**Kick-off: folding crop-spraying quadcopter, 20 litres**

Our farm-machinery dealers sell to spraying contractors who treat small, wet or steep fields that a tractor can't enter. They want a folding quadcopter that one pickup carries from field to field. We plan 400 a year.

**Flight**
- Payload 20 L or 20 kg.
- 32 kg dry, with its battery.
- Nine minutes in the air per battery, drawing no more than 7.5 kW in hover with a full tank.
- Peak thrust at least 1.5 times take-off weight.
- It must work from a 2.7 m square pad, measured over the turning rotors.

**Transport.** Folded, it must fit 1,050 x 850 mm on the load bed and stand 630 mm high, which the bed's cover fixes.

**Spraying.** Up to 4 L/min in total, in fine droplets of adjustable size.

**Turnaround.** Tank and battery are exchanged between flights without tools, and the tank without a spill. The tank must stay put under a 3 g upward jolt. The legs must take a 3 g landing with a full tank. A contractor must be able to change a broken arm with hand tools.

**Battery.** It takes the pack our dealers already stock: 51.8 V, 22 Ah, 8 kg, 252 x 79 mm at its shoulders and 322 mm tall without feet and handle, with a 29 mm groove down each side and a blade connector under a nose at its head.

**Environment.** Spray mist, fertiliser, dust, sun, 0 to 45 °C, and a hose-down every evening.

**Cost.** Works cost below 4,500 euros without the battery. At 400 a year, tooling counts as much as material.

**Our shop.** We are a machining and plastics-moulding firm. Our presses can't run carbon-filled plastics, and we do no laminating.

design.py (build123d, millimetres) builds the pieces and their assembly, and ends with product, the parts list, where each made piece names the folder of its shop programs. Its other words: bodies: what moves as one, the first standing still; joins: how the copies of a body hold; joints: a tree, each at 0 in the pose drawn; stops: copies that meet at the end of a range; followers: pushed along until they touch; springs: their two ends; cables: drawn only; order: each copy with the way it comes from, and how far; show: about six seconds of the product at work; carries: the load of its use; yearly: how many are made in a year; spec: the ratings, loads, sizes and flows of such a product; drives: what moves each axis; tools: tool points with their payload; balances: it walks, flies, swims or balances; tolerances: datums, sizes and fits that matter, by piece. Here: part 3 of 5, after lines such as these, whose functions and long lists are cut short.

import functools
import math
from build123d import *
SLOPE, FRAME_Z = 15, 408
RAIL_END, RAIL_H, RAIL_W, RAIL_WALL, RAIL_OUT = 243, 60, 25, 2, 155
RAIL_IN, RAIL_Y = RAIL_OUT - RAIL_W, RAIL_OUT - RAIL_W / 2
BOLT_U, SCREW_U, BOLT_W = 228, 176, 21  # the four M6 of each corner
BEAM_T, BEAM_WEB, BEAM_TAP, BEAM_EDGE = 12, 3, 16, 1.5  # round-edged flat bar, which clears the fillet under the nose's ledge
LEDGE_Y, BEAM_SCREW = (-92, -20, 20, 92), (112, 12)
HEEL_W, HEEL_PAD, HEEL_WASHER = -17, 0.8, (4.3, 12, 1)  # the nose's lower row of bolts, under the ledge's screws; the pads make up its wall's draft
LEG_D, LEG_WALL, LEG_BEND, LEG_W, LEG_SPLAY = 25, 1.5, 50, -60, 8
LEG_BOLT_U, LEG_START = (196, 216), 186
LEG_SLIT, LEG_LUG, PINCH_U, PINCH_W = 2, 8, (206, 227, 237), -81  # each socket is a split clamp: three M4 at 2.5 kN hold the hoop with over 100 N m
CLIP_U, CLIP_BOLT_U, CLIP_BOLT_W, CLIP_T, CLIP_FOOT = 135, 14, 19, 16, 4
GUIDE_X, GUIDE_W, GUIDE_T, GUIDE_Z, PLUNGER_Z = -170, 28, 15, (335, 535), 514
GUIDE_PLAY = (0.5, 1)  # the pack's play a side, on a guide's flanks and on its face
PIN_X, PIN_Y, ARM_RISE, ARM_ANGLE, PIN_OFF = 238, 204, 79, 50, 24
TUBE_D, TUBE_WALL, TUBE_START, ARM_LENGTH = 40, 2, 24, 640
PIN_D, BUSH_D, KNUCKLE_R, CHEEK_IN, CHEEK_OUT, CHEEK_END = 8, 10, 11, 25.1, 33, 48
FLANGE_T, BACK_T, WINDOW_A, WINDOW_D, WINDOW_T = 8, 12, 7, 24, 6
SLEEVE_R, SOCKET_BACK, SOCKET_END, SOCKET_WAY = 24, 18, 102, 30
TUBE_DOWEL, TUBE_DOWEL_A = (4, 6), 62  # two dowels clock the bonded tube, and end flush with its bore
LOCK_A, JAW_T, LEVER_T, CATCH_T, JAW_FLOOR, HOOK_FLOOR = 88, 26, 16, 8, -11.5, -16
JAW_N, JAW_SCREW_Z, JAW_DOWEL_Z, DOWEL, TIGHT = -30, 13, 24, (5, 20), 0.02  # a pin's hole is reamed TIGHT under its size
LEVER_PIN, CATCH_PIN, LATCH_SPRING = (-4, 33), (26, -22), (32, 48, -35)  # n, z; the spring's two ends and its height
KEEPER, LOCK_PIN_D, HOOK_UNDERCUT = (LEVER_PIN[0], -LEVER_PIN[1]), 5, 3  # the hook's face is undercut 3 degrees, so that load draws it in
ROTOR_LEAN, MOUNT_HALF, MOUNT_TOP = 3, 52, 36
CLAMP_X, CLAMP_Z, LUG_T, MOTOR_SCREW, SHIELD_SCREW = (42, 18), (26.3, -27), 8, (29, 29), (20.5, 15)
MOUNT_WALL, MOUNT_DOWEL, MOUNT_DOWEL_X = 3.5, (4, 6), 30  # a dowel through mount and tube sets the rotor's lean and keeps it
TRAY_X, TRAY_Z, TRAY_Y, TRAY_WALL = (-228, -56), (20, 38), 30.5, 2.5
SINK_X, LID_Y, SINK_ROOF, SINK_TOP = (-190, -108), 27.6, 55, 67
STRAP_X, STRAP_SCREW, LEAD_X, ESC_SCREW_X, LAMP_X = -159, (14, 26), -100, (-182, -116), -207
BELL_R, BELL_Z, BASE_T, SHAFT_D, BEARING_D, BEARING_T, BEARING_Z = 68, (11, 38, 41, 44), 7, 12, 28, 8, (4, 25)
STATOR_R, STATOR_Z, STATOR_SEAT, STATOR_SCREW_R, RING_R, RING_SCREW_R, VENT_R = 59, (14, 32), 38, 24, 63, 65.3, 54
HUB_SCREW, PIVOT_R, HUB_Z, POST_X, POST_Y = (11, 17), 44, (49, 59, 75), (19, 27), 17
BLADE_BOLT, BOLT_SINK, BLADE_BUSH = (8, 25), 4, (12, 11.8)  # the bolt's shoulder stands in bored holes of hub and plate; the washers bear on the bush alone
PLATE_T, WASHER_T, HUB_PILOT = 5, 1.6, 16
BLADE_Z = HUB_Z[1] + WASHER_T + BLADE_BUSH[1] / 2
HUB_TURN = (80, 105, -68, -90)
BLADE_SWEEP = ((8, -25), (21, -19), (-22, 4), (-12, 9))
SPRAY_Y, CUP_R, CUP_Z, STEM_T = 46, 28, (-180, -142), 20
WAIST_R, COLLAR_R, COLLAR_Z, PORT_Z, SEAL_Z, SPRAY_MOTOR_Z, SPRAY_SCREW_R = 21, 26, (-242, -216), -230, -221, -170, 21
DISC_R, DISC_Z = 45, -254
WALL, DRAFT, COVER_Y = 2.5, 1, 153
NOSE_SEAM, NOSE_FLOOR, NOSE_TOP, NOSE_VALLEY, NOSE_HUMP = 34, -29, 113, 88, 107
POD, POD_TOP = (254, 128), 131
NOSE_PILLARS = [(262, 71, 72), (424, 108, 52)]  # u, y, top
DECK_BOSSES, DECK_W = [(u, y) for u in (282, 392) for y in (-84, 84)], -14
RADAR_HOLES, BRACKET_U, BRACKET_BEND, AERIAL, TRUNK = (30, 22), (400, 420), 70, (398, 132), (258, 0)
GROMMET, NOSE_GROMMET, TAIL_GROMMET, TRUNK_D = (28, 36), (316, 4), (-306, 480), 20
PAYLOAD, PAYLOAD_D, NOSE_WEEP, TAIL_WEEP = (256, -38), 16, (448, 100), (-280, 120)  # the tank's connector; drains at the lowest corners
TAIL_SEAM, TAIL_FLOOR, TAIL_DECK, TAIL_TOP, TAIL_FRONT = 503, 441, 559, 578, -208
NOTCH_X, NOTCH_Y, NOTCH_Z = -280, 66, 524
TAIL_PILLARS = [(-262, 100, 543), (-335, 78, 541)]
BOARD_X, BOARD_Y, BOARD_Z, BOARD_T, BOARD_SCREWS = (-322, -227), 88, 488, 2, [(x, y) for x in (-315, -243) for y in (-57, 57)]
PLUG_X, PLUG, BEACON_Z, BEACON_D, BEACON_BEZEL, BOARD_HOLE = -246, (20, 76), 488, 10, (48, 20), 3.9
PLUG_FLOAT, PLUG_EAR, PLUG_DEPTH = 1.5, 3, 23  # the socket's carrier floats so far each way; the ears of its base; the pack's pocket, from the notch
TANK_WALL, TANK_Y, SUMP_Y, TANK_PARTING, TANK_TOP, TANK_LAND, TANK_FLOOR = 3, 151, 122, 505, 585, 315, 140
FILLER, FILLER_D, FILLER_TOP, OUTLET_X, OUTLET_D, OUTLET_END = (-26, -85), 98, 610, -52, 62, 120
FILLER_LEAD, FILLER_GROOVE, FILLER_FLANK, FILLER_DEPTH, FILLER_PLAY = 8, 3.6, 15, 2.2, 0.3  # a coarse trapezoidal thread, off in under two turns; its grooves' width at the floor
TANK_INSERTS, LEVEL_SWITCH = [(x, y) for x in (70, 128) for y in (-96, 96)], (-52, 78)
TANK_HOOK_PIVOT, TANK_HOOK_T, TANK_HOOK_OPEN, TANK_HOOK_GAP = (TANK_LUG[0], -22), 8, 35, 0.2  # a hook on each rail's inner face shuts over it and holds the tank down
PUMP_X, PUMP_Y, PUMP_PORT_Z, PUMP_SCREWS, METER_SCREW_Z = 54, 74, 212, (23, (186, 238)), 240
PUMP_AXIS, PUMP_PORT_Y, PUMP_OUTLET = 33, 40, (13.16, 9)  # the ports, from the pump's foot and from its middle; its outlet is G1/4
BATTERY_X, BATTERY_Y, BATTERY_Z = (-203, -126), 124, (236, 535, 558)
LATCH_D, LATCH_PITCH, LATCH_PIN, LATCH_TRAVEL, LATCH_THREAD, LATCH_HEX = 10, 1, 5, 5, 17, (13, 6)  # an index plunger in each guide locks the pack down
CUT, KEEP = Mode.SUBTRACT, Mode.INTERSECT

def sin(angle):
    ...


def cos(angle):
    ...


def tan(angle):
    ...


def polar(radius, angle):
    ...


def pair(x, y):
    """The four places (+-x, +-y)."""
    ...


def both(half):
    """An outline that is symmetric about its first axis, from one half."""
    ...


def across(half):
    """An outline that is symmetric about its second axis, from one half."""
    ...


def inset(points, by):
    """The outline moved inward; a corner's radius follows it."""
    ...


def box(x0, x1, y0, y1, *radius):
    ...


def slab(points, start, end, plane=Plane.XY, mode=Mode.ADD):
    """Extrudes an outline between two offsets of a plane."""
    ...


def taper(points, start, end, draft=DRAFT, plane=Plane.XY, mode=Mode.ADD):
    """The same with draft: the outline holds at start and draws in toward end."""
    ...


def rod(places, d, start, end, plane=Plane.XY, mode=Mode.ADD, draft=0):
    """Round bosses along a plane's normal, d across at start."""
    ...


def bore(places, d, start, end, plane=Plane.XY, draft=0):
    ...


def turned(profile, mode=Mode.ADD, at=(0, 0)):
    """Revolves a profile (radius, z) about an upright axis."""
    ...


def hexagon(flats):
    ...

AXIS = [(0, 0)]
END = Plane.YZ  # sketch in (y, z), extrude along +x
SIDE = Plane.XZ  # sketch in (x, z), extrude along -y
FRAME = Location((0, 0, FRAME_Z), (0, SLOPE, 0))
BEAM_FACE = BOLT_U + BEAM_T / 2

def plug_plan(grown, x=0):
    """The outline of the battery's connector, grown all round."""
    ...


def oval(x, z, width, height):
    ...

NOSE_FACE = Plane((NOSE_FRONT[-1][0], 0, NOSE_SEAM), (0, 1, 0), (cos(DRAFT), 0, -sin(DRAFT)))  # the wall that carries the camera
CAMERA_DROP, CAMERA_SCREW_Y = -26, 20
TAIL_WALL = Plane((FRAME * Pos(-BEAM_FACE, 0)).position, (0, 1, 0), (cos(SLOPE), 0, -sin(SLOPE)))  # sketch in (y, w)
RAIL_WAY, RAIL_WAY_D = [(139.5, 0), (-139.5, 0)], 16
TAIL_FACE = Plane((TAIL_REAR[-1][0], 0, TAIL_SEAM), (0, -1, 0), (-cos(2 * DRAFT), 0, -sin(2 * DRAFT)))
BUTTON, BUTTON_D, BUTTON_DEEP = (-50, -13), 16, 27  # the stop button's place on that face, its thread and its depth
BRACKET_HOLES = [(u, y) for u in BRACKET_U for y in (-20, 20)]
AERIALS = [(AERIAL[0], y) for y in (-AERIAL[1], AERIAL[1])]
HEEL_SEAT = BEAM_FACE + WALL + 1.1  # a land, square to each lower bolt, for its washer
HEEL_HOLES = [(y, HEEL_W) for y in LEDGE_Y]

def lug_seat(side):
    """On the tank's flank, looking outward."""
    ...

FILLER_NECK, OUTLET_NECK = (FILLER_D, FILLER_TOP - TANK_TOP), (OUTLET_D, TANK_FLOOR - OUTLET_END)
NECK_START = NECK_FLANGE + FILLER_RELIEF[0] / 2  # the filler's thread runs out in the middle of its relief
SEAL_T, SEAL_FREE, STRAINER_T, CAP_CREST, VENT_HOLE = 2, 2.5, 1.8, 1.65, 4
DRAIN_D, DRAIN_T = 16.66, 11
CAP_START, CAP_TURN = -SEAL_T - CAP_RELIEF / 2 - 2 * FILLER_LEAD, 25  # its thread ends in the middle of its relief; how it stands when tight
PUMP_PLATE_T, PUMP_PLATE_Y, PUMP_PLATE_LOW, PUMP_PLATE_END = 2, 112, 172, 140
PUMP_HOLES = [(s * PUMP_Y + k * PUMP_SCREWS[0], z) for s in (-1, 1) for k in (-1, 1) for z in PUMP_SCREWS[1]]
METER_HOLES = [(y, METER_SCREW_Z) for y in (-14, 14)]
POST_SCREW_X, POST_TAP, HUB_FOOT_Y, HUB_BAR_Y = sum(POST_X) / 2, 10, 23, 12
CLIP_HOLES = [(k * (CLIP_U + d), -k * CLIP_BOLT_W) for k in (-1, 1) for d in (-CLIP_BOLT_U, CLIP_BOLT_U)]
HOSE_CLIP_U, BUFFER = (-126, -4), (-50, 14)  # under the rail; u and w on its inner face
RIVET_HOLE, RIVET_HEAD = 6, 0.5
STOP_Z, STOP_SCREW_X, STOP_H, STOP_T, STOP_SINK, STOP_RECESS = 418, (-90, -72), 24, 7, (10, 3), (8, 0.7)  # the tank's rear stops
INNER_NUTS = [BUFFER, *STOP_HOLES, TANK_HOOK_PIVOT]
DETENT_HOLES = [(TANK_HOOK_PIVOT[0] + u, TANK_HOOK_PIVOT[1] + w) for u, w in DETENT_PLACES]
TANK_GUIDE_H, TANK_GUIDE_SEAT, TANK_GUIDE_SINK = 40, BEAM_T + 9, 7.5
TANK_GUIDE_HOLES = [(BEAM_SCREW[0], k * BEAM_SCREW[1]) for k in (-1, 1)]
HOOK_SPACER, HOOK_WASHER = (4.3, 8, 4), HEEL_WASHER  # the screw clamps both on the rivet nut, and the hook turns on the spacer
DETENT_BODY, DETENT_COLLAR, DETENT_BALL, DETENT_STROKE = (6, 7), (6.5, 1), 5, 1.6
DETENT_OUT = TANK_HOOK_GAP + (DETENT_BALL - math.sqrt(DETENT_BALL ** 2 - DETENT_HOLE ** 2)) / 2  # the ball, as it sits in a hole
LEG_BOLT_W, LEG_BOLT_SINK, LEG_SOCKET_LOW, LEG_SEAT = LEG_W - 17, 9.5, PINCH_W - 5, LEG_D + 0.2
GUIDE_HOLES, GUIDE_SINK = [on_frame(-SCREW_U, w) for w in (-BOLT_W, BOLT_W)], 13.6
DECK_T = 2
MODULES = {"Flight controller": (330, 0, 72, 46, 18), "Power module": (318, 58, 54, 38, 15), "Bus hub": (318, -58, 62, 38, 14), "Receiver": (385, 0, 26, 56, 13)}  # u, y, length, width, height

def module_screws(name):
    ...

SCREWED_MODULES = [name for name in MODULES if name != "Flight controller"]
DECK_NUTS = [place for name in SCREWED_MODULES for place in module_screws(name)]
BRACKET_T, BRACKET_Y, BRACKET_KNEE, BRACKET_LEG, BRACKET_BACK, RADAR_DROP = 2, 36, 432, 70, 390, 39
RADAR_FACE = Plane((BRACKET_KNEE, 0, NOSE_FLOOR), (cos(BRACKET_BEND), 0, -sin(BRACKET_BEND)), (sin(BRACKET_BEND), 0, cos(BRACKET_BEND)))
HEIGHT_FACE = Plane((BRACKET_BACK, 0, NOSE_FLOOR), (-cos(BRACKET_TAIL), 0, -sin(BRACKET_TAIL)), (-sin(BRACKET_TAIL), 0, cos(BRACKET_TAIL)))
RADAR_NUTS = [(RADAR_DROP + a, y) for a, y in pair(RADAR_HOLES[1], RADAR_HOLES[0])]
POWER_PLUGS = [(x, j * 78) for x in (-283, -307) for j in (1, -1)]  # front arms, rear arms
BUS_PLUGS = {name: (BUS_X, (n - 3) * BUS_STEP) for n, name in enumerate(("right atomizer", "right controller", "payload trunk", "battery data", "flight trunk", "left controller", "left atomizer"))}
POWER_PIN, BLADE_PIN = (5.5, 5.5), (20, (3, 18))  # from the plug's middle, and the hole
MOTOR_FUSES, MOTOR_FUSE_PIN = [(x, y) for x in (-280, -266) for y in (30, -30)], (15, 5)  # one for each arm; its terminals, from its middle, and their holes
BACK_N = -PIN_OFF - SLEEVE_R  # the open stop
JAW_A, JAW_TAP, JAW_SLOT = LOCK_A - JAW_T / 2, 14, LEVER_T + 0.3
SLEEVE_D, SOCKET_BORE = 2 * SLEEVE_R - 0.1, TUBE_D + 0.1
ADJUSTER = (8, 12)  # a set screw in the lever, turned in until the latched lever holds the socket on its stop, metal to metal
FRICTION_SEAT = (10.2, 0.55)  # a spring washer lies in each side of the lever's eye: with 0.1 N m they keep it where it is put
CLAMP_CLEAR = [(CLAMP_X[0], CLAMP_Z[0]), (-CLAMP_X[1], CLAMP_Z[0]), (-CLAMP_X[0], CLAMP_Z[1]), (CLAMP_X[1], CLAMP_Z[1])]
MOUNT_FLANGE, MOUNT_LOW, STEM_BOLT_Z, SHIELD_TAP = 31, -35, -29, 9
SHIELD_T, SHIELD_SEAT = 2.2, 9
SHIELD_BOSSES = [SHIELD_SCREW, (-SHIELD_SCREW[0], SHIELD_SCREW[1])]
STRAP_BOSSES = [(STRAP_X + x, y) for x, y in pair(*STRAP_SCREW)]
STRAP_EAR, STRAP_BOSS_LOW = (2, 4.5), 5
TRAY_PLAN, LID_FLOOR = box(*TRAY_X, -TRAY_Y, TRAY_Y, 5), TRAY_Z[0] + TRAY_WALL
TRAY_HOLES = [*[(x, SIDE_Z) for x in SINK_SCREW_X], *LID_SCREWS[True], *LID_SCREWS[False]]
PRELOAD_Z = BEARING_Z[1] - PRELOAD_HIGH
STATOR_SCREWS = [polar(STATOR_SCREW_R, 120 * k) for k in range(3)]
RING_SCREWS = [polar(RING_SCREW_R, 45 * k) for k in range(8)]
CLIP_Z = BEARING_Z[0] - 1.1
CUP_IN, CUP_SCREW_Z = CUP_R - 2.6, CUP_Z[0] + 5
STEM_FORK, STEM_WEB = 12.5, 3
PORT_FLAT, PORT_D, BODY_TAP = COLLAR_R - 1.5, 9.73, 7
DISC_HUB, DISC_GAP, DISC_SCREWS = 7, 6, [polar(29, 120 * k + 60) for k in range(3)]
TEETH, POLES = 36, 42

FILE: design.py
def make_stator_core():
    low, high = STATOR_Z
    tooth = [(43, -1.9), (57, -1.9), (57.4, -4), (STATOR_R - 0.15, -4), (STATOR_R - 0.15, 4), (57.4, 4), (57, 1.9), (43, 1.9)]
    with BuildPart() as core:
        slab([(x * cos(a) - y * sin(a), x * sin(a) + y * cos(a)) for a in range(0, 360, 360 // TEETH) for x, y in tooth], low, high)
        bore(AXIS, 76, low + 4, high)
        bore(AXIS, STATOR_SEAT, low, high)
        bore(STATOR_SCREWS, 3.4, low, high)
        bore([polar(30, 60 * k + 30) for k in range(6)], 13, low, high)
    return core.part


def make_winding():
    low, high = STATOR_Z
    with BuildPart() as winding:
        for start, end in ((low - 3, low), (high, high + 3)):
            with BuildSketch(Plane.XY.offset(start)):
                with PolarLocations(50, TEETH):
                    Rectangle(12.5, 7)
                Circle(45)
                Circle(42, mode=CUT)
            extrude(amount=end - start)
        with BuildSketch(Plane.XY.offset(low)):
            with PolarLocations(50, TEETH, 180 / TEETH):
                Rectangle(12, 3.6)
        extrude(amount=high - low)
    return winding.part


def make_magnet_ring():
    with BuildPart() as ring:
        turned([(RING_R, BELL_Z[0]), (BELL_R - 1, BELL_Z[0]), (BELL_R, BELL_Z[0] + 1), (BELL_R, BELL_Z[1]), (RING_R, BELL_Z[1])])
        with BuildSketch(Plane.XY.offset(STATOR_Z[0])):
            with PolarLocations(STATOR_R + 2.6, POLES):
                Rectangle(4, 7.4)
        extrude(amount=STATOR_Z[1] - STATOR_Z[0])
        bore(RING_SCREWS, 2.5, BELL_Z[1], BELL_Z[1] - 7)
    return ring.part


ESC_Z, ESC_X, ESC_LOW = SINK_ROOF - 3.6, (-177, -121), 28


def make_speed_controller():
    """Potted in a case on an aluminium base plate; all its leads come out of the potting."""
    with BuildPart() as esc:
        slab(box(SINK_X[0] + 3, SINK_X[1] - 3, -22, 22, 2), ESC_Z, SINK_ROOF)
        slab(box(*ESC_X, -21, 21, 2), ESC_LOW, ESC_Z)
        bore([(x, 0) for x in ESC_SCREW_X], 3.2, ESC_Z, SINK_ROOF)
    return esc.part


def make_lamp():
    with BuildPart() as lamp:
        slab(box(-9, 9, -20, 20, 2), 0, 2)
        for y in (-12, 12):
            turned([(0, 0), (7, 0), (7, 24, 6), (0, 24)], at=(0, y))
        bore(AXIS, 3.2, 0, 2)
    return lamp.part


def make_spray_motor():
    z = SPRAY_MOTOR_Z
    with BuildPart() as motor:
        rod(AXIS, 32, SEAL_Z + 9, z + 22)
        slab(box(-6, 6, -SPRAY_SCREW_R - 3.2, SPRAY_SCREW_R + 3.2, 5.9), z, z + 2.5)
        bore([(0, k * SPRAY_SCREW_R) for k in (-1, 1)], 3.2, z, z + 3)
        bore(AXIS, 6.1, SEAL_Z + 9, z + 12)
        bore(AXIS, 17, SEAL_Z + 15, z + 6)
    return motor.part


def make_spray_rotor():
    with BuildPart() as rotor:
        rod(AXIS, 6, DISC_Z, SPRAY_MOTOR_Z + 11.9)
        rod(AXIS, 16, SEAL_Z + 15.1, SPRAY_MOTOR_Z + 5.9)
        slab(box(2.5, 4, -3, 3), DISC_Z, DISC_Z + 4, mode=CUT)
        bore(AXIS, 3, DISC_Z, DISC_Z + 9)
    return rotor.part


def make_shaft_seal():
    with BuildPart() as seal:
        turned([(4, 7), (8.1, 7), (8.1, 0), (7, 0), (7, 5.8), (4.8, 5.8), (4.4, 1.5), (3, 2.2), (3.6, 4)])
    return seal.part


def make_elbow(tube, thread, length, neck=0):
    """Push-in elbow: the thread points down from z = 0, the hose comes in from +x."""
    body, high, reach = tube + 7, tube + 7 + neck, tube + 13
    with BuildPart() as elbow:
        slab(hexagon(thread + 3.3), 0, 5)
        rod(AXIS, thread, -length, 0)
        rod(AXIS, body - 0.4, 5, high + body / 2 + 0.3)
        rod([(0, high)], body - 1, 0, reach, END)
        bore(AXIS, tube - 2.4, -length, high + tube / 2 - 1)
        bore([(0, high)], tube, 4, reach, END)
        bore([(0, high)], tube - 2.4, 0, 4, END)
    return elbow.part


COCK_X, COCK_Z, COCK_END, COCK_BALL, COCK_BORE, COCK_STEM, COCK_NECK = 21, 19, 52, 16, 9, 6, 15  # the ball's place, the hose's mouth; the stem's neck ends so far to the side


def make_cock_body():
    """An elbow with a ball valve in its leg: the thread points down from z = 0, the 12 mm hose comes in from +x."""
    leg, ball = [(0, COCK_Z)], [(COCK_X, COCK_Z)]
    with BuildPart() as body:
        slab(hexagon(20), 0, 5)
        rod(AXIS, DRAIN_D, -9, 0)
        rod(AXIS, 18.6, 5, COCK_Z + 9.8)
        rod(leg, 18, 0, COCK_END, END)
        rod(leg, COCK_BALL + 6, COCK_X - 10, COCK_X + 10, END)
        rod(ball, COCK_STEM + 6, 0, COCK_NECK, SIDE)
        bore(AXIS, COCK_BORE + 0.6, -9, COCK_Z + 5)
        bore(leg, COCK_BORE, 0, COCK_END, END)
        bore(leg, 12, COCK_END - 18, COCK_END, END)
        bore(ball, COCK_STEM + 0.06, 0, COCK_NECK, SIDE)
        with Locations((COCK_X, 0, COCK_Z)):
            Sphere(COCK_BALL / 2 + 0.03, mode=CUT)
    return body.part


def make_cock():
    """Ball, stem and handle about z; drawn open, with the handle along the hose."""
    with BuildPart() as cock:
        Sphere(COCK_BALL / 2)
        rod(AXIS, COCK_STEM, 0, COCK_NECK + 1)
        slab(both([(26, 3, 2), (-6, 6.5, 5)]), COCK_NECK + 0.3, COCK_NECK + 8)
        bore(AXIS, COCK_BORE, -COCK_BALL, COCK_BALL, END)
    return cock.part


COUPLING_L, PLUG_STEM, PLUG_BARB, PLUG_ELBOW = 14, (9, 12), (0.4, 5), (10, 22)  # the stem's size, its barb's height and depth; the elbow's axis and mouth

def make_coupling_socket():
    """Screws into the pump's outlet; z = 0 is its mouth. Its poppet, which shuts when the plug is drawn, is left out"""
    (d, deep), (barb, at_depth) = PLUG_STEM, PLUG_BARB
    r, end = d / 2 + 0.05, -COUPLING_L - PUMP_OUTLET[1] + 1
    with BuildPart() as socket:
        turned([(r + 0.5, 0), (9, 0), (9, -COUPLING_L), (PUMP_OUTLET[0] / 2, -COUPLING_L), (PUMP_OUTLET[0] / 2, end), (3, end), (3, -deep - 0.2), (r, -deep - 0.2),
                (r, -at_depth - 2.2), (r + barb, -at_depth - 2.2), (r + barb, 0.1 - at_depth), (r, 0.1 - at_depth), (r, -0.5)])
        slab(hexagon(17), -COUPLING_L, 5 - COUPLING_L)
        bore(AXIS, d + 0.1, -deep, 5 - COUPLING_L)
        bore(AXIS, 6, -COUPLING_L, -deep)
        slab(box(8, 13, -5, 5, 1), -6, -1)  # the thumb latch
    return socket.part


def make_coupling_plug():
    """An elbow on the hose's end, with a poppet of its own; the hose comes in from +x."""
    (d, deep), (barb, at_depth), (high, reach) = PLUG_STEM, PLUG_BARB, PLUG_ELBOW
    r = d / 2
    with BuildPart() as plug:
        turned([(0, -deep), (r - 0.5, -deep), (r, 0.5 - deep), (r, -at_depth - 2), (r + barb, -at_depth), (r, -at_depth), (r, 0), (7.5, 0), (7.5, high + 7.5, 3), (0, high + 7.5)])
        rod([(0, high)], 14, 0, reach, END)
        bore(AXIS, 5.6, -deep, high + 3)
        bore([(0, high)], 5, 0, reach, END)
        bore([(0, high)], 8.2, 6, reach, END)
    return plug.part


VALVE_END = 17


def make_drip_valve():
    """Push-in check valve for 8 mm hose, along z: it keeps the tank from draining through the idle pump."""
    with BuildPart() as valve:
        turned([(4, -VALVE_END), (7.5, -VALVE_END), (7.5, -4), (6.5, -3), (6.5, 3), (7.5, 4), (7.5, VALVE_END), (4.1, VALVE_END), (4.1, 0), (2.5, 0), (2.5, -2), (4, -2)])
        for way in (-1, 1):
            bore(AXIS, 10, way * VALVE_END, way * (VALVE_END - 5))
    return valve.part


def make_valve_collar():
    with BuildPart() as collar:
        turned([(4.1, -5), (5, -5), (5, 0), (6.5, 0), (6.5, 4), (4.1, 4)])
    return collar.part


HOSE_EYE, HOSE_SCREW, HOSE_LEGS = 5.2, 12, 2.6  # the P-clip: its hose's height, its screw's distance, its two legs


def make_hose_clip():
    with BuildPart() as clip:
        rod([(0, HOSE_EYE)], 2 * HOSE_EYE, -5, 5, SIDE)
        slab([(0, -5), (17, -5, 4), (17, 5, 4), (0, 5)], 0, HOSE_LEGS)
        bore([(0, HOSE_EYE)], 8, -5, 5, SIDE)
        slab(box(0, 18, -6, 6), 1.2, 1.4, mode=CUT)
        bore([(HOSE_SCREW, 0)], 4.4, 0, HOSE_LEGS)
    return clip.part


def make_vent_valve():
    """A duckbill in the filler cap lets air in and no liquid out; z = 0 lies on the cap."""
    with BuildPart() as valve:
        turned([(1, 1), (3.5, 1), (3.5, 0), (2.15, 0), (2.15, -2.6), (2.7, -2.6), (2, -4.5), (0.6, -10), (0.15, -10), (1, -4.5)])
    return valve.part


def make_socket_seal():
    """Foam round the battery's socket; the battery's nose squeezes it by a third."""
    with BuildPart() as seal:
        slab(plug_plan(7), 0, 4.5)
        slab(plug_plan(0), 0, 4.5, mode=CUT)
    return seal.part


def make_pump(way):
    """Diaphragm pump, upright: its foot lies on x = 0, its ports on z = 0. It delivers along way in y, as the arrow on its head says."""
    port, outlet = [(PUMP_AXIS, 0)], -way * PUMP_PORT_Y
    with BuildPart() as pump:
        slab(box(-29, 29, -33, 33, 5), 0, 4, END)
        slab(box(4, 56, -18, 18, 3), -30, 30)
        slab(box(10, 60, -27, 27, 10), -20, 20)
        rod(port, 48, 30, 84)
        rod(port, 38, -38, -30)
        rod(port, 19, -PUMP_PORT_Y, PUMP_PORT_Y, SIDE)
        slab(both([(way * 10, 0.2), (way * 2, 5), (way * 2, 1.5), (-way * 10, 1.5)]), 60, 60.6, END)
        bore(port, 8.2, -outlet, way * (PUMP_PORT_Y - 14), SIDE)
        bore(port, PUMP_OUTLET[0], outlet, outlet + way * PUMP_OUTLET[1], SIDE)
        bore([(k * PUMP_SCREWS[0], z - PUMP_PORT_Z) for k in (-1, 1) for z in PUMP_SCREWS[1]], 4.5, 0, 4, END)
    return pump.part


def make_flow_meter():
    """One inlet below, an outlet to each pump."""
    port = [(PUMP_AXIS, 0)]
    with BuildPart() as meter:
        slab(box(-20, 20, -24, 35, 4), 0, 4, END)
        slab(box(4, 50, -12, 12, 3), -20, 20)
        rod(port, 16, -18, 18, SIDE)
        rod(port, 19, -44, -20)
        bore(port, 8.2, -18, 18, SIDE)
        bore(port, 12.2, -44, -26)
        bore(port, 8, -26, 0)
        bore([(y, z - PUMP_PORT_Z) for y, z in METER_HOLES], 4.5, 0, 4, END)
    return meter.part


def make_strainer():
    with BuildPart() as strainer:
        turned([(23, 0), (26, 0), (26, STRAINER_T), (24.6, STRAINER_T), (22, 36), (0, 36), (0, 35), (21, 35), (23, 3)])  # its flange lies inside the seal, under the neck
        for k in range(3):
            slab(box(-8, 8, 6, 30, 2), -30, 30, END.rotated((0, 0, 60 * k)), CUT)  # mesh windows
    return strainer.part


def make_level_switch():
    with BuildPart() as switch:
        turned([(0, -12), (7, -12), (7, -6), (11, -6), (11, -3), (8.3, -3), (8.3, 6), (6.5, 9), (6.5, 38), (0, 38)])
    return switch.part


HANDLE_STUDS = [(-178, y) for y in (-96, 96)]


def make_battery():
    (rear, front), y, (low, head, top), groove = BATTERY_X, BATTERY_Y, BATTERY_Z, RAIL_IN - GUIDE_T - GUIDE_PLAY[1]
    with BuildPart() as battery:
        slab(box(rear, front, -y + 2, y - 2, 7), low, head)
        slab(box(rear - 1, front + 1, -y - 2, y + 2, 8), head, head + 6)
        taper(box(rear, front, -y, y, 8), head + 6, top, 5)
        slab(box(rear + 16, front - 14, -78, 78, 10), top - 12, top, mode=CUT)  # room for the hand
        bore(HANDLE_STUDS, 8, top - 8, top)
        slab(box(-268, rear + 2, -54, 54, 6), NOTCH_Z + 3, top - 6)  # its nose holds the plug
        slab(box(-260, -226, -44, 10, 3), top - 7, top - 6, mode=CUT)
        rod([(-243, 30)], 14, top - 6, top - 5)
        slab(plug_plan(0.1, PLUG_X), NOTCH_Z, NOTCH_Z + PLUG_DEPTH, mode=CUT)
        taper(plug_plan(2.1, PLUG_X), NOTCH_Z + 3, NOTCH_Z + 5, 45, mode=CUT)
        for way in (-1, 1):  # a groove for each guide, with a ramp that pushes the latch's pin back and the hole into which it springs
            slab(box(GUIDE_X - GUIDE_W / 2 - GUIDE_PLAY[0], GUIDE_X + GUIDE_W / 2 + GUIDE_PLAY[0], way * groove, way * 130), low, head, mode=CUT)
            slab([(way * groove, low), (way * groove, low + 24), (way * (groove - 6), low)], GUIDE_X - 4, GUIDE_X + 4, END, CUT)
            bore([(GUIDE_X, PLUNGER_Z + 0.3)], LATCH_PIN + 1, way * groove, way * (groove - 6), SIDE)
        slab(box(-96, 96, low + 22, low + 74, 4), rear, rear + 1.5, END, CUT)  # panels on its back, the upper one ribbed
        for rib in range(-88, 89, 22):
            slab(box(rib - 7, rib + 7, low + 88, low + 170, 3), rear, rear + 1.5, END, CUT)
        for way in (-1, 1):  # the seams of its corner posts
            slab(box(way * 108, way * 110, low + 8, head), rear, rear + 1, END, CUT)
        with BuildPart(mode=CUT):  # and of its base
            slab(box(rear, front, -y, y), low + 6, low + 8)
            slab(inset(box(rear, front, -y + 2, y - 2, 7), 1), low + 6, low + 8, mode=CUT)
        for x, y in pair(24, 96):
            slab(box(x + (rear + front) / 2 - 10, x + (rear + front) / 2 + 10, y - 12, y + 12, 3), low - 5, low)
    return battery.part


def make_battery_handle():
    top, x = BATTERY_Z[2], HANDLE_STUDS[0][0]
    with BuildPart() as handle:
        slab(across([(50, top + 22, 100), (88, top + 4), (106, top + 4), (106, top), (84, top), (48, top + 16, 100)]), x - 12, x + 12, END)
        rod(HANDLE_STUDS, 8, top - 8, top)
    return handle.part


PLUG_BLADES = [k * y for k in (-1, 1) for y in (11, 18, 25)]
SOCKET_SCREWS, SOCKET_CUP, SOCKET_WALL = BOARD_SCREWS[2:], (4, 22), 1.5  # the cup's floor and rim
CARRIER_LUG, CARRIER_LUG_Z = (4, PLUG[1] / 2 + 3 * PLUG_FLOAT), (10, 14)  # a lug at each end of the carrier keeps it in the cup


def make_battery_socket():
    """The connector's base: its ears lie under two of the board's screws, so that its soldered tabs bear no load. Braids lead on to the carrier."""
    ears = [(x - PLUG_X, y) for x, y in SOCKET_SCREWS]
    with BuildPart() as socket:
        slab(plug_plan(PLUG_FLOAT + SOCKET_WALL), 0, SOCKET_CUP[1])
        slab(box(ears[0][0] - 6, ears[0][0] + 6, ears[0][1] - 5, ears[1][1] + 5, 4), 0, PLUG_EAR)
        slab(plug_plan(PLUG_FLOAT), *SOCKET_CUP, mode=CUT)
        slab(inset(box(-CARRIER_LUG[0], CARRIER_LUG[0], -CARRIER_LUG[1], CARRIER_LUG[1]), -PLUG_FLOAT), CARRIER_LUG_Z[0] - 0.1, CARRIER_LUG_Z[1] + 0.1, mode=CUT)
        bore(ears, BOARD_HOLE, 0, PLUG_EAR)
    return socket.part


def make_socket_carrier():
    """Floats in its base and is drawn in the middle; its two horns find the pack's pocket before the blades and the data pins touch."""
    face, tips = NOTCH_Z + 4 - BOARD_Z - BOARD_T, NOTCH_Z + PLUG_DEPTH - 2 - BOARD_Z - BOARD_T
    with BuildPart() as carrier:
        slab(plug_plan(0), SOCKET_CUP[0], tips - 4)
        taper(plug_plan(0), tips - 4, tips, 20)
        slab(box(-CARRIER_LUG[0], CARRIER_LUG[0], -CARRIER_LUG[1], CARRIER_LUG[1]), *CARRIER_LUG_Z)
        slab(box(-PLUG[0], PLUG[0], 8 - PLUG[1] / 2, PLUG[1] / 2 - 8), face, tips, mode=CUT)
        for y in PLUG_BLADES:
            slab(box(-7, 7, y - 1, y + 1), face, tips - 4)
        rod(pair(3, 3), 1.5, face, tips - 8)
    return carrier.part


def make_module(name):
    u, y, length, width, height = MODULES[name]
    with BuildPart() as module:
        slab(box(u - length / 2, u + length / 2, y - width / 2, y + width / 2, 3), 0, height)
        chamfer(module.edges().group_by(Axis.Z)[-1], 1)
        if name in SCREWED_MODULES:
            rod(module_screws(name), 10, 0, 2)
            bore(module_screws(name), 3.2, 0, 2)
    return module.part


def make_pad():
    u, y, length, width, _ = MODULES["Flight controller"]
    with BuildPart() as pad:
        slab(box(u - length / 2, u + length / 2, y - width / 2, y + width / 2, 3), 0, 3)
    return pad.part


def make_antenna():
    with BuildPart() as antenna:
        turned([(0, 0), (13, 0, 2), (13, -14), (0, -14)])
    return antenna.part


def make_radar():
    with BuildPart() as radar:
        slab(box(-29, 29, -35, 35, 5), 0, 3)
        taper(box(-29, 29, -26, 26, 4), 3, 15, 4)
        bore(pair(RADAR_HOLES[1], RADAR_HOLES[0]), 3.4, 0, 3)
    return radar.part


def make_camera():
    with BuildPart() as camera:
        slab(box(-48, 48, -18, 18, 8), 0, 12)
        rod(AXIS, 24, 12, 19)
        bore(AXIS, 16, 17, 19)
        bore([(y, 0) for y in (-CAMERA_SCREW_Y, CAMERA_SCREW_Y)], 3, 0, 7)
    return camera.part


def make_headlamp():
    with BuildPart() as lens:
        turned([(0, 0), (8, 0), (8, 3.5, 3), (0, 3.5)])
    return lens.part


def make_aerial():
    with BuildPart() as aerial:
        turned([(0, 10.5), (3, 10.5), (3, 0), (6, 0), (6, -22), (5, -26), (3.5, -125, 3), (0, -125)])
    return aerial.part


def make_beacon():
    with BuildPart() as beacon:
        turned([(0, -10), (BEACON_D / 2, -10), (BEACON_D / 2, 0), (10.5, 0), (10.5, 9), (6, 10), (5, 8), (0, 9)])
        slab(box(-BEACON_BEZEL[0] / 2, BEACON_BEZEL[0] / 2, -BEACON_BEZEL[1] / 2, BEACON_BEZEL[1] / 2, 2), 0, 2)
    return beacon.part


def make_stop_button():
    r = BUTTON_D / 2
    with BuildPart() as button:
        turned([(0, -BUTTON_DEEP), (r - 1, -BUTTON_DEEP), (r - 1, -12), (r, -12), (r, 0), (r + 1, 0), (r + 1, 2), (r - 1, 2), (r - 1, 6), (0, 6)])
    return button.part


def make_grommet(width, height, wall=WALL, leads=()):
    """For a wall from z = 0 down. With leads it is closed round them, and slit to take them."""
    with BuildPart() as grommet:
        slab(oval(0, 0, width + 6, height + 6), 0, 3)
        slab(oval(0, 0, width, height), -wall, 0)
        slab(oval(0, 0, width + 3, height + 3), -wall - 1.5, -wall)
        slab(oval(0, 0, width - 4, height - 4), 0.5 if leads else -wall - 2, 3, mode=CUT)
        for *place, d in leads:
            bore([place], d, -wall - 2, 3)
    return grommet.part


def make_cable_bush(hole, wall):
    r = hole / 2
    with BuildPart() as bush:
        turned([(r - 1, 1.5), (r + 1.5, 1.5), (r + 1.5, 0), (r + 0.1, 0), (r + 0.1, 0.4 - wall), (r - 1, 0.4 - wall)])
    return bush.part


def make_socket_bush():
    """Hard and smooth, with round lips: the loom slides through it."""
    r, wall = SOCKET_WAY / 2, TUBE_START - SOCKET_BACK
    with BuildPart() as bush:
        turned([(r - 1.2, 1.5, 1.2), (r + 1.5, 1.5), (r + 1.5, 0), (r + 0.02, 0), (r + 0.02, -wall), (r - 1.2, -wall, 1)])
    return bush.part


def make_panel_nut(d, flats, high):
    with BuildPart() as nut:
        slab(hexagon(flats), 0, high)
        bore(AXIS, d, 0, high)
    return nut.part


BULLET_D, BULLET_HALF, BUS_PLUG = 10, 14, (9.6, 20)
ARM_PLUG, ARM_PLUG_HALF, ARM_PLUG_HIGH = (320, 110), 20, 6.5  # u and y on the nose's floor


def make_power_plug():
    """One pole, lying on the board; slim enough to follow its lead through a rail. Plus and minus are of opposite gender."""
    with BuildPart() as plug:
        rod([(0, BULLET_D / 2)], BULLET_D, -BULLET_HALF, BULLET_HALF, SIDE)
        slab(box(-4, 4, -5, 5), 0, BULLET_D / 2)
    return plug.part


def make_arm_plug():
    """A front arm's two power leads part here from those in the rail."""
    with BuildPart() as plug:
        slab(box(-12, 12, -12, 12, 2), 0, ARM_PLUG_HIGH)
        rod([(k * POWER_PIN[0], ARM_PLUG_HIGH) for k in (-1, 1)], BULLET_D, -ARM_PLUG_HALF, ARM_PLUG_HALF, END)
    return plug.part


def make_bus_plug():
    half, high = BUS_PLUG[0] / 2, BUS_PLUG[1]
    with BuildPart() as plug:
        slab(box(-half, half, -half, half), 0, high)
        slab(box(half, half + 1.4, -1.7, 1.7), 8, high)  # its latch
    return plug.part


def make_motor_fuse():
    """Bolted to two soldered terminals, and drawn as one with them."""
    pitch = MOTOR_FUSE_PIN[0]
    with BuildPart() as fuse:
        slab(box(-5.5, 5.5, -20.5, 20.5, 2), 6, 7.5)
        slab(box(-6, 6, -9, 9, 2), 3, 12)
        for way in (-1, 1):
            slab(box(-5, 5, way * pitch - 5, way * pitch + 5), 0, 6)
            rod([(0, way * pitch)], 8.5, 7, 12)
    return fuse.part


PAYLOAD_PLUG = (-3, -12, -48)  # the socket's flange and thread, and the plug's end, from the nose's floor


def make_payload_socket():
    flange, end, _ = PAYLOAD_PLUG
    with BuildPart() as socket:
        rod(AXIS, PAYLOAD_D, end, 10)
        slab(hexagon(20), flange, 0)
    return socket.part


def make_payload_plug():
    flange, seat, end = PAYLOAD_PLUG
    with BuildPart() as plug:
        turned([(PAYLOAD_D / 2, flange - 2), (10, flange - 2), (10, seat - 6), (8.5, seat - 6), (8.5, end + 8), (6, end), (0, end), (0, seat), (PAYLOAD_D / 2, seat)])
    return plug.part


# ---------------------------------------------------------------- places
def at(point, way=(0, 0, 1), x=None):
    """A place whose z points along way."""
    return (Plane(point, x, way) if x else Plane(point, z_dir=way)).location


def spot(place, *point):
    return (place * Pos(*point)).position


def way_of(place, *way):
    return spot(place, *way) - place.position


ORIGIN, FLIP, ABOUT = Location(), Rot(180, 0, 0), Rot(0, 0, 180)
CORNERS = [(1, 1), (1, -1), (-1, 1), (-1, -1)]
CORNER_NAMES = ["front left", "front right", "rear left", "rear right"]
HANDS = [i * j for i, j in CORNERS]  # 1: the arm folds anticlockwise, and its rotor turns clockwise
SIDES, REAR = (1, -1), (2, 3)
PINS = [Pos(i * PIN_X, j * PIN_Y, FRAME_Z - i * ARM_RISE) for i, j in CORNERS]
ARMS = [pin * Rot(0, 0, j * (90 - i * (90 - ARM_ANGLE))) for pin, (i, j) in zip(PINS, CORNERS)]
HINGES = [arm * (ORIGIN if h > 0 else FLIP) for arm, h in zip(ARMS, HANDS)]
TUBES = [arm * Pos(0, -h * PIN_OFF) for arm, h in zip(ARMS, HANDS)]
LOCKS = [tube * at((LOCK_A, 0, 0), (h, 0, 0), (0, h, 0)) for tube, h in zip(TUBES, HANDS)]
MOUNTS = [tube * Pos(ARM_LENGTH, 0) * Rot(-h * ROTOR_LEAN, 0, 0) for tube, h in zip(TUBES, HANDS)]
HALVES = [mount * turn for mount in MOUNTS for turn in (ORIGIN, ABOUT)]
DOWELLED = [2 * k + (h < 0) for k, h in enumerate(HANDS)]
SHIELDS = [mount * at((MOUNT_HALF, 0, 0), (1, 0, 0), (0, 1, 0)) for mount in MOUNTS]
MOTORS = [mount * Pos(0, 0, MOUNT_TOP) for mount in MOUNTS]
HUBS = [motor * Rot(0, 0, turn) for motor, turn in zip(MOTORS, HUB_TURN)]
PIVOTS = [hub * turn * Pos(PIVOT_R, 0, HUB_Z[1]) for hub in HUBS for turn in (ORIGIN, ABOUT)]
SWEEPS = [sweep for two in BLADE_SWEEP for sweep in two]
BLADES = [pivot * Pos(0, 0, BLADE_Z - HUB_Z[1]) * Rot(0, 0, sweep) for pivot, sweep in zip(PIVOTS, SWEEPS)]
STEMS = [MOUNTS[k] * (ORIGIN if HANDS[k] > 0 else ABOUT) for k in REAR]
SPRAYS = [stem * Pos(0, SPRAY_Y) for stem in STEMS]
FEED_TILT, FEED_NECK = 24, 12
FEEDS = [spray * at((0, -PORT_FLAT, PORT_Z), (0, -1, 0), (HANDS[k] * sin(FEED_TILT), 0, cos(FEED_TILT))) for spray, k in zip(SPRAYS, REAR)]
STUB = 58  # the tube from the elbow to the valve
STUBS = [feed * at((4, 0, 15 + FEED_NECK), (1, 0, 0)) for feed in FEEDS]
VALVES = [stub * Pos(0, 0, STUB + 2) for stub in STUBS]
RAIL_ENDS = [FRAME * Pos(0, j * RAIL_Y) * (ORIGIN if i > 0 else ABOUT) for i, j in CORNERS]
BEAMS = [FRAME * at((i * BEAM_FACE, 0, 0), (-i, 0, 0), (0, -i, 0)) for i in SIDES]
CLIPS = [FRAME * at((i * CLIP_U, j * RAIL_OUT, 0), (-i * j, 0, 0), (0, j, 0)) for i, j in CORNERS]
HOSE_Y, HOSE_W = RAIL_Y + HOSE_SCREW, -RAIL_H / 2 - RIVET_HEAD - HOSE_EYE
HOSE_CLIPS = [FRAME * at((u, j * HOSE_Y, HOSE_W + HOSE_EYE), (0, 0, -1), (0, -j, 0)) for j in SIDES for u in HOSE_CLIP_U]
BUFFERS = [FRAME * at((BUFFER[0], j * (RAIL_IN - RIVET_HEAD), BUFFER[1]), (0, j, 0)) for j in SIDES]
LATCHES = [at((GUIDE_X, j * (RAIL_IN - GUIDE_T + LATCH_THREAD), PLUNGER_Z), (0, j, 0)) for j in SIDES]
TANK_GUIDES = [BEAMS[0] * turn for turn in (ORIGIN, ABOUT)]
STOP_SEATS = [at((x, j * (RAIL_IN - STOP_T + STOP_SINK[1]), STOP_Z), (0, -j, 0)) for j in SIDES for x in STOP_SCREW_X]
TANK_HOOKS = [FRAME * Pos(TANK_HOOK_PIVOT[0], j * (RAIL_IN - TANK_HOOK_GAP), TANK_HOOK_PIVOT[1]) for j in SIDES]
HOOK_SEATS = [FRAME * at((TANK_HOOK_PIVOT[0], j * (RAIL_IN - RIVET_HEAD), TANK_HOOK_PIVOT[1]), (0, -j, 0)) for j in SIDES]
DETENTS = [FRAME * at((DETENT_HOLES[0][0], j * (RAIL_IN - TANK_HOOK_GAP), DETENT_HOLES[0][1]), (0, j, 0)) for j in SIDES]
FILLER_CAP = Pos(*FILLER, FILLER_TOP + SEAL_T) * Rot(0, 0, CAP_TURN)
NECK_TURN = CAP_TURN + 187 + 360 * (NECK_START - FILLER_NECK[1] - SEAL_T - CAP_START) / FILLER_LEAD  # each groove faces the other's crest, and 7 degrees more take up the play
PAYLOAD_PLACE = FRAME * Pos(*PAYLOAD, NOSE_FLOOR)
DECK_TOP = FRAME * Pos(0, 0, DECK_W + DECK_T)
CAMERA = FRAME * NOSE_FACE.location * Pos(0, CAMERA_DROP)
RADAR_SEATS = [FRAME * RADAR_FACE.location, FRAME * HEIGHT_FACE.location * Pos(0, 0, -BRACKET_T) * FLIP]
RADARS = [seat * Pos(RADAR_DROP, 0) for seat in RADAR_SEATS]
GROMMETS = [*[FRAME * at((NOSE_GROMMET[0], j * (COVER_Y - (NOSE_SEAM - NOSE_GROMMET[1]) * tan(DRAFT)), NOSE_GROMMET[1]), (0, j * cos(DRAFT), -sin(DRAFT)), (-1, 0, 0)) for j in SIDES],
            *[at((TAIL_GROMMET[0], j * (COVER_Y - (TAIL_SEAM - TAIL_GROMMET[1]) * tan(2 * DRAFT)), TAIL_GROMMET[1]), (0, j * cos(2 * DRAFT), -sin(2 * DRAFT)), (1, 0, 0)) for j in SIDES]]
RAIL_GROMMETS = [*[FRAME * at((RAIL_END + 2 + (NOSE_SEAM - w) * tan(DRAFT), y, w), (-cos(DRAFT), 0, -sin(DRAFT)), (0, y, 0)) for y, w in RAIL_WAY],
                 *[FRAME * at((-RAIL_END - 2, y, w), (1, 0, 0), (0, y, 0)) for y, w in RAIL_WAY]]
BOARD_TOP = BOARD_Z + BOARD_T
OUTLET = Pos(OUTLET_X, 0, OUTLET_END - SEAL_T)
DRAIN = OUTLET * Pos(0, 0, -DRAIN_T) * FLIP
COCK = DRAIN * at((COCK_X, 0, COCK_Z), (0, -1, 0), (1, 0, 0))
BRACKET_SEATS = [Pos(*place, TANK_LAND - PUMP_PLATE_T) * FLIP for place in TANK_INSERTS]
PUMPS = [Pos(PUMP_X, j * PUMP_Y, PUMP_PORT_Z) for j in SIDES]
COUPLINGS = [pump * at((PUMP_AXIS, j * (PUMP_PORT_Y + COUPLING_L), 0), (0, j, 0), (0, 0, 1)) for pump, j in zip(PUMPS, SIDES)]
HEELS = [FRAME * at((HEEL_SEAT, *hole), (1, 0, 0)) for hole in HEEL_HOLES]
TAIL_INSIDE = TAIL_WALL.location * Pos(0, 0, -WALL * cos(SLOPE))


def on_tray(holes):
    return [mount * at((x, k * (TRAY_Y - abs(TRAY_Z[1] - z) * tan(DRAFT)), z), (0, k, 0)) for mount in MOUNTS for k in SIDES for x, z in holes]


PLACES = {
    "Rail left": [FRAME * Pos(0, RAIL_Y)],
    "Rail right": [FRAME * Pos(0, -RAIL_Y)],
    "Rivet nut": [FRAME * place for j in SIDES for place in (*[at((u, j * RAIL_OUT, w), (0, j, 0)) for u, w in CLIP_HOLES], *[at((u, j * RAIL_IN, w), (0, -j, 0)) for u, w in INNER_NUTS],
                                                             *[Pos(u, j * RAIL_Y, -RAIL_H / 2) * FLIP for u in HOSE_CLIP_U])],
    "Rail insert": RAIL_ENDS,
    "Cross beam": BEAMS,
    "Root left": [PINS[0], PINS[2] * Rot(0, 180, 0)],
    "Root right": [PINS[1], PINS[3] * Rot(0, 180, 0)],
    "Corner bolt": [FRAME * at((i * BOLT_U, j * (RAIL_OUT + FLANGE_T), w), (0, j, 0)) for i, j in CORNERS for w in (-BOLT_W, BOLT_W)],
    "Root screw": [FRAME * at((i * SCREW_U, j * (RAIL_OUT + FLANGE_T), w), (0, j, 0)) for i, j in CORNERS for w in (-BOLT_W, BOLT_W)],
    "Hoop left": [FRAME * Pos(0, RAIL_Y, LEG_W) * Rot(90 + LEG_SPLAY, 0, 0)],
    "Hoop right": [FRAME * Pos(0, -RAIL_Y, LEG_W) * Rot(90 - LEG_SPLAY, 0, 0)],
    "Leg socket": RAIL_ENDS,
    "Leg bolt": [end * Pos(u, 0, LEG_BOLT_W) * FLIP for end in RAIL_ENDS for u in LEG_BOLT_U],
    "Pinch screw": [end * at((u, LEG_LUG, PINCH_W), (0, 1, 0)) for end in RAIL_ENDS for u in PINCH_U],
    "Guide left": [Pos(0, RAIL_IN)],
    "Guide right": [Pos(0, -RAIL_IN)],
    "Guide screw": [at((x, j * (RAIL_IN - GUIDE_T), z), (0, -j, 0)) for j in SIDES for x, z in GUIDE_HOLES],
    "Latch washer": [latch * Pos(0, 0, GUIDE_T - LATCH_THREAD) for latch in LATCHES],
    "Battery latch": LATCHES,
    "Latch pin": LATCHES,
    "Tank guide": TANK_GUIDES,
    "Tank guide screw": [guide * Pos(*place, TANK_GUIDE_SEAT) for guide in TANK_GUIDES for place in TANK_GUIDE_HOLES],
    "Tank stop": [Pos(0, j * RAIL_IN, STOP_Z) * turn for j, turn in zip(SIDES, (ORIGIN, FLIP))],
    "Stop washer": STOP_SEATS,
    "Stop screw": [seat * Pos(0, 0, 0.8) for seat in STOP_SEATS],
    "Tank buffer": BUFFERS,
    "Buffer stud": BUFFERS,
    "Tank hook left": TANK_HOOKS[:1],
    "Tank hook right": TANK_HOOKS[1:],
    "Hook spacer": HOOK_SEATS,
    "Hook washer": [seat * Pos(0, 0, HOOK_SPACER[2]) for seat in HOOK_SEATS],
    "Hook screw": [seat * Pos(0, 0, HOOK_SPACER[2] + HOOK_WASHER[2]) for seat in HOOK_SEATS],
    "Hook detent": DETENTS,
    "Detent ball": [detent * Pos(0, 0, DETENT_OUT - DETENT_BALL / 2) for detent in DETENTS],
    "Window bush": [arm * at((WINDOW_A, h * (BACK_N - BACK_T), 0), (0, -h, 0)) for arm, h in zip(ARMS, HANDS)],
    "Stow clip": CLIPS,
    "Clip screw": [clip * at((CLIP_FOOT, CLIP_BOLT_W, k * CLIP_BOLT_U), (1, 0, 0)) for clip in CLIPS for k in SIDES],
    "Hose clip": HOSE_CLIPS,
    "Hose clip washer": [clip * Pos(HOSE_SCREW, 0, HOSE_LEGS) for clip in HOSE_CLIPS],
    "Hose clip screw": [clip * Pos(HOSE_SCREW, 0, HOSE_LEGS + 0.8) for clip in HOSE_CLIPS],
    "Lock jaw": LOCKS,
    "Jaw screw": [tube * at((LOCK_A + JAW_T / 2, h * JAW_N, k * JAW_SCREW_Z), (1, 0, 0)) for tube, h in zip(TUBES, HANDS) for k in SIDES],
    "Jaw dowel": [tube * at((JAW_A - DOWEL[1] / 2, h * JAW_N, k * JAW_DOWEL_Z), (1, 0, 0)) for tube, h in zip(TUBES, HANDS) for k in SIDES],
    "Lever": LOCKS,
    "Lock adjuster": [lock * at((SLEEVE_D / 2 + ADJUSTER[1], 0, 0), (1, 0, 0)) for lock in LOCKS],
    "Lever washer": [lock * Pos(*LEVER_PIN) * turn * Pos(0, 0, LEVER_T / 2 - FRICTION_SEAT[1]) for lock in LOCKS for turn in (ORIGIN, FLIP)],
    "Lever pin": [lock * Pos(*LEVER_PIN, -JAW_T / 2) for lock in LOCKS],
    "Keeper pin": [lock * Pos(*KEEPER, -JAW_T / 2) for lock in LOCKS],
    "Catch": LOCKS,
    "Catch pin": [lock * Pos(*CATCH_PIN, -LEVER_T / 2) for lock in LOCKS],
    "Latch spring": [lock * at((LATCH_SPRING[0], LATCH_SPRING[2], 0), (1, 0, 0)) for lock in LOCKS],
    "Socket": HINGES,
    "Socket bush": [tube * at((TUBE_START, 0, 0), (1, 0, 0)) for tube in TUBES],
    "Hinge bush": [arm * turn * Pos(0, 0, SLEEVE_R) for arm in ARMS for turn in (ORIGIN, FLIP)],
    "Hinge pin": [arm * Pos(0, 0, CHEEK_OUT) for arm in ARMS],
    "Hinge washer": [arm * FLIP * Pos(0, 0, CHEEK_OUT) for arm in ARMS],
    "Hinge nut": [arm * FLIP * Pos(0, 0, CHEEK_OUT + WASHER_T) for arm in ARMS],
    "Arm tube": TUBES,
    "Tube dowel": [tube * turn * Pos(TUBE_DOWEL_A, 0, TUBE_D / 2 - TUBE_WALL) for tube in TUBES for turn in (ORIGIN, FLIP)],
    "Mount half": HALVES,
    "Mount dowel": [half * at((MOUNT_DOWEL_X, TUBE_D / 2 + MOUNT_WALL - MOUNT_DOWEL[1], 0), (0, 1, 0)) for half in (HALVES[n] for n in DOWELLED)],

    "Clamp screw": [half * at((x, LUG_T, z), (0, 1, 0)) for half in HALVES for x, z in CLAMP_CLEAR],
    "Shield": SHIELDS,
    "Shield screw": [shield * Pos(*place, SHIELD_SEAT) for shield in SHIELDS for place in SHIELD_BOSSES],
    "Tray": MOUNTS,
    "Lead grommet": [mount * Pos(LEAD_X, 0, LID_FLOOR) for mount in MOUNTS],
    "Strap": [mount * Pos(STRAP_X, 0) for mount in MOUNTS],
    "Strap screw": [mount * Pos(*place, STRAP_EAR[0]) * FLIP for mount in MOUNTS for place in STRAP_BOSSES],
    "Heat sink": MOUNTS,
    "Speed controller": MOUNTS,
    "Controller screw": [mount * Pos(x, 0, ESC_Z) * FLIP for mount in MOUNTS for x in ESC_SCREW_X],
    "Sink screw": on_tray(TRAY_HOLES[:2]),
    "Lamp cover": MOUNTS,
    "Neck cover": MOUNTS,
    "Lid screw": on_tray(TRAY_HOLES[2:]),
    "Green lamp": [mount * Pos(LAMP_X, 0, LID_FLOOR + 9) for mount in MOUNTS[:2]],
    "Red lamp": [mount * Pos(LAMP_X, 0, LID_FLOOR + 9) for mount in MOUNTS[2:]],
    "Lamp screw": [mount * Pos(LAMP_X, 0, LID_FLOOR + 11) for mount in MOUNTS],
    "Motor base": MOTORS,
    "Motor screw": [mount * Pos(*place, MOUNT_FLANGE) * FLIP for mount in MOUNTS for place in pair(*MOTOR_SCREW)],
    "Lead bush": [motor * Pos(-VENT_R, 0, BASE_T) for motor in MOTORS],
    "Stator": MOTORS,
    "Winding": MOTORS,
    "Stator screw": [motor * Pos(*place, STATOR_Z[0] + 4) for motor in MOTORS for place in STATOR_SCREWS],
    "Bearing outer": [motor * Pos(0, 0, z) for motor in MOTORS for z in BEARING_Z],
    "Bearing inner": [motor * Pos(0, 0, z) for motor in MOTORS for z in BEARING_Z],
    "Preload washer": [motor * Pos(0, 0, PRELOAD_Z) for motor in MOTORS],
    "Bell top": HUBS,
    "Magnet ring": HUBS,
    "Ring screw": [hub * Pos(*place, BELL_Z[2]) for hub in HUBS for place in RING_SCREWS],
    "Motor shaft": HUBS,
    "Circlip": [hub * Pos(0, 0, CLIP_Z + 0.05) for hub in HUBS],
    "Hub": HUBS,
    "Hub screw": [hub * Pos(*place, HUB_Z[0]) for hub in HUBS for place in pair(*HUB_SCREW)],
    "Hub plate": [hub * Pos(0, 0, HUB_Z[2]) for hub in HUBS],
    "Plate screw": [hub * Pos(k * POST_SCREW_X, 0, HUB_Z[2] + PLATE_T) for hub in HUBS for k in SIDES],
    "Blade bolt": [pivot * Pos(0, 0, -BOLT_SINK) for pivot in PIVOTS],
    "Lower washer": PIVOTS,
    "Upper washer": [pivot * Pos(0, 0, WASHER_T + BLADE_BUSH[1]) for pivot in PIVOTS],
    "Wave washer": [pivot * Pos(0, 0, 2 * WASHER_T + BLADE_BUSH[1]) for pivot in PIVOTS],
    "Blade bush": BLADES,
    "Blade CW": [place for n, place in enumerate(BLADES) if HANDS[n // 2] > 0],
    "Blade CCW": [place for n, place in enumerate(BLADES) if HANDS[n // 2] < 0],
    "Stem": STEMS,
    "Stem bolt": [stem * at((0, -STEM_FORK, STEM_BOLT_Z), (0, -1, 0)) for stem in STEMS],
    "Stem nut": [stem * at((0, STEM_FORK, STEM_BOLT_Z), (0, 1, 0), (1, 0, 0)) for stem in STEMS],
    "Atomizer body": SPRAYS,
    "Cup screw": [spray * at((k * (CUP_R - 0.1), 0, CUP_SCREW_Z), (k, 0, 0)) for spray in SPRAYS for k in SIDES],
    "Spray motor": SPRAYS,
    "Spray rotor": SPRAYS,
    "Spray motor screw": [spray * Pos(0, k * SPRAY_SCREW_R, SPRAY_MOTOR_Z + 2.5) for spray in SPRAYS for k in SIDES],
    "Shaft seal": [spray * Pos(0, 0, SEAL_Z) for spray in SPRAYS],
    "Disc": SPRAYS,
    "Disc cover": [spray * Pos(0, 0, DISC_Z + DISC_GAP) for spray in SPRAYS],
    "Cover screw": [spray * Pos(*place, DISC_Z + DISC_GAP + 2) for spray in SPRAYS for place in DISC_SCREWS],
    "Disc screw": [spray * Pos(0, 0, DISC_Z - 3) * FLIP for spray in SPRAYS],
    "Feed elbow": FEEDS,
    "Drip valve": VALVES,
    "Feed tube": STUBS,
    "Valve collar": [valve * turn * Pos(0, 0, VALVE_END) for valve in VALVES for turn in (ORIGIN, FLIP)],
    "Nose housing": [FRAME],
    "Nose cover": [FRAME],
    "Nose gasket": [FRAME],
    "Nose pad": [FRAME * at((BEAM_FACE, *hole), (1, 0, 0)) for hole in HEEL_HOLES],
    "Heel bolt": [FRAME * at((BEAM_FACE - BEAM_WEB, *hole), (-1, 0, 0)) for hole in HEEL_HOLES],
    "Heel washer": HEELS,
    "Heel nut": [heel * Pos(0, 0, HEEL_WASHER[2]) for heel in HEELS],
    "Ledge washer": [FRAME * Pos(BOLT_U, y, NOSE_SEAM) for y in LEDGE_Y],
    "Ledge screw": [FRAME * Pos(BOLT_U, y, NOSE_SEAM + 0.8) for y in LEDGE_Y],
    "Nose screw": [FRAME * Pos(u, j * y, top - 3) * FLIP for u, y, top in NOSE_PILLARS for j in SIDES],
    "Deck": [FRAME * Pos(0, 0, DECK_W)],
    "Deck nut": [FRAME * Pos(*place, DECK_W) * FLIP for place in DECK_NUTS],
    "Deck screw": [DECK_TOP * Pos(*place) for place in DECK_BOSSES],
    "Damping pad": [DECK_TOP],
    "Flight controller": [DECK_TOP * Pos(0, 0, 3)],
    **{name: [DECK_TOP] for name in SCREWED_MODULES},
    "Module screw": [DECK_TOP * Pos(*place, 2) for place in DECK_NUTS],
    "Satellite antenna": [FRAME * Pos(POD[0], j * POD[1], POD_TOP - WALL) for j in SIDES],
    "Camera": [CAMERA],
    "Headlamp": [CAMERA * Pos(j * 33, 0, 12) for j in SIDES],
    "Camera screw": [CAMERA * Pos(j * CAMERA_SCREW_Y, 0, -WALL) * FLIP for j in SIDES],
    "Radar bracket": [FRAME],
    "Radar nut": [seat * Pos(*place, -BRACKET_T) * FLIP for seat in RADAR_SEATS for place in RADAR_NUTS],
    "Radar": RADARS,
    "Radar screw": [seat * Pos(*place, 3) for seat in RADAR_SEATS for place in RADAR_NUTS],
    "Floor screw": [FRAME * Pos(*place, NOSE_FLOOR - BRACKET_T) * FLIP for place in BRACKET_HOLES],
    "Aerial": [FRAME * Pos(*place, NOSE_FLOOR) for place in AERIALS],
    "Aerial nut": [FRAME * Pos(*place, NOSE_FLOOR + WALL) for place in AERIALS],
    "Arm grommet": GROMMETS[:2],
    "Tail grommet": GROMMETS[2:],
    "Rail grommet": RAIL_GROMMETS,
    "Floor grommet": [FRAME * Pos(*TRUNK, NOSE_FLOOR) * FLIP],
    "Arm plug": [FRAME * Pos(ARM_PLUG[0], j * ARM_PLUG[1], NOSE_FLOOR + WALL) for j in SIDES],
    "Payload plug": [PAYLOAD_PLACE],
    "Payload nut": [PAYLOAD_PLACE * Pos(0, 0, WALL)],
    "Payload socket": [PAYLOAD_PLACE],
    "Tail housing": [ORIGIN],
    "Tail cover": [ORIGIN],
    "Tail gasket": [ORIGIN],
    "Tail washer": [TAIL_INSIDE * Pos(*place) * FLIP for place in pair(*BEAM_SCREW)],
    "Tail bolt": [TAIL_INSIDE * Pos(*place, -0.8) * FLIP for place in pair(*BEAM_SCREW)],
    "Tail screw": [Pos(x, j * y, top - 3) * FLIP for x, y, top in TAIL_PILLARS for j in SIDES],
    "Power board": [Pos(0, 0, BOARD_Z)],
    "Board screw": [Pos(*place, BOARD_TOP) for place in BOARD_SCREWS if place not in SOCKET_SCREWS],
    "Socket screw": [Pos(*place, BOARD_TOP + PLUG_EAR) for place in SOCKET_SCREWS],
    "Battery socket": [Pos(PLUG_X, 0, BOARD_TOP)],
    "Socket carrier": [Pos(PLUG_X, 0, BOARD_TOP)],
    "Socket seal": [Pos(PLUG_X, 0, NOTCH_Z)],
    "Power plug": [Pos(x + k * POWER_PIN[0], y, BOARD_TOP) for x, y in POWER_PLUGS for k in (-1, 1)],
    "Bus plug": [Pos(*place, BOARD_TOP) for place in BUS_PLUGS.values()],
    "Motor fuse": [Pos(*place, BOARD_TOP) for place in MOTOR_FUSES],
    "Status lamp": [TAIL_FACE.location * Pos(0, BEACON_Z - TAIL_SEAM)],
    "Panel nut": [TAIL_FACE.location * Pos(0, BEACON_Z - TAIL_SEAM, -WALL) * FLIP],
    "Stop button": [TAIL_FACE.location * Pos(*BUTTON)],
    "Button nut": [TAIL_FACE.location * Pos(*BUTTON, -WALL) * FLIP],
    "Tank": [ORIGIN],
    "Tank lug": [lug_seat(j).location for j in SIDES],
    "Filler neck": [Pos(*FILLER, TANK_TOP) * Rot(0, 0, NECK_TURN)],
    "Outlet neck": [Pos(OUTLET_X, 0, TANK_FLOOR) * FLIP],
    "Filler seal": [Pos(*FILLER, FILLER_TOP + (SEAL_T - SEAL_FREE) / 2)],
    "Filler cap": [FILLER_CAP],
    "Vent valve": [FILLER_CAP * Pos(0, 0, 11.4)],
    "Outlet cap": [OUTLET],
    "Strainer": [OUTLET],
    "Outlet seal": [OUTLET * Pos(0, 0, (SEAL_T - SEAL_FREE) / 2)],
    "Outlet elbow": [DRAIN],
    "Outlet cock": [COCK],
    "Tank grommet": [Pos(*LEVEL_SWITCH, TANK_FLOOR) * FLIP],
    "Level switch": [Pos(*LEVEL_SWITCH, TANK_FLOOR)],
    "Tank insert": [Pos(*place, TANK_LAND) * FLIP for place in TANK_INSERTS],
    "Pump bracket": [ORIGIN],
    "Pump nut": [at((PUMP_X - PUMP_PLATE_T, *place), (-1, 0, 0)) for place in PUMP_HOLES + METER_HOLES],
    "Bracket washer": BRACKET_SEATS,
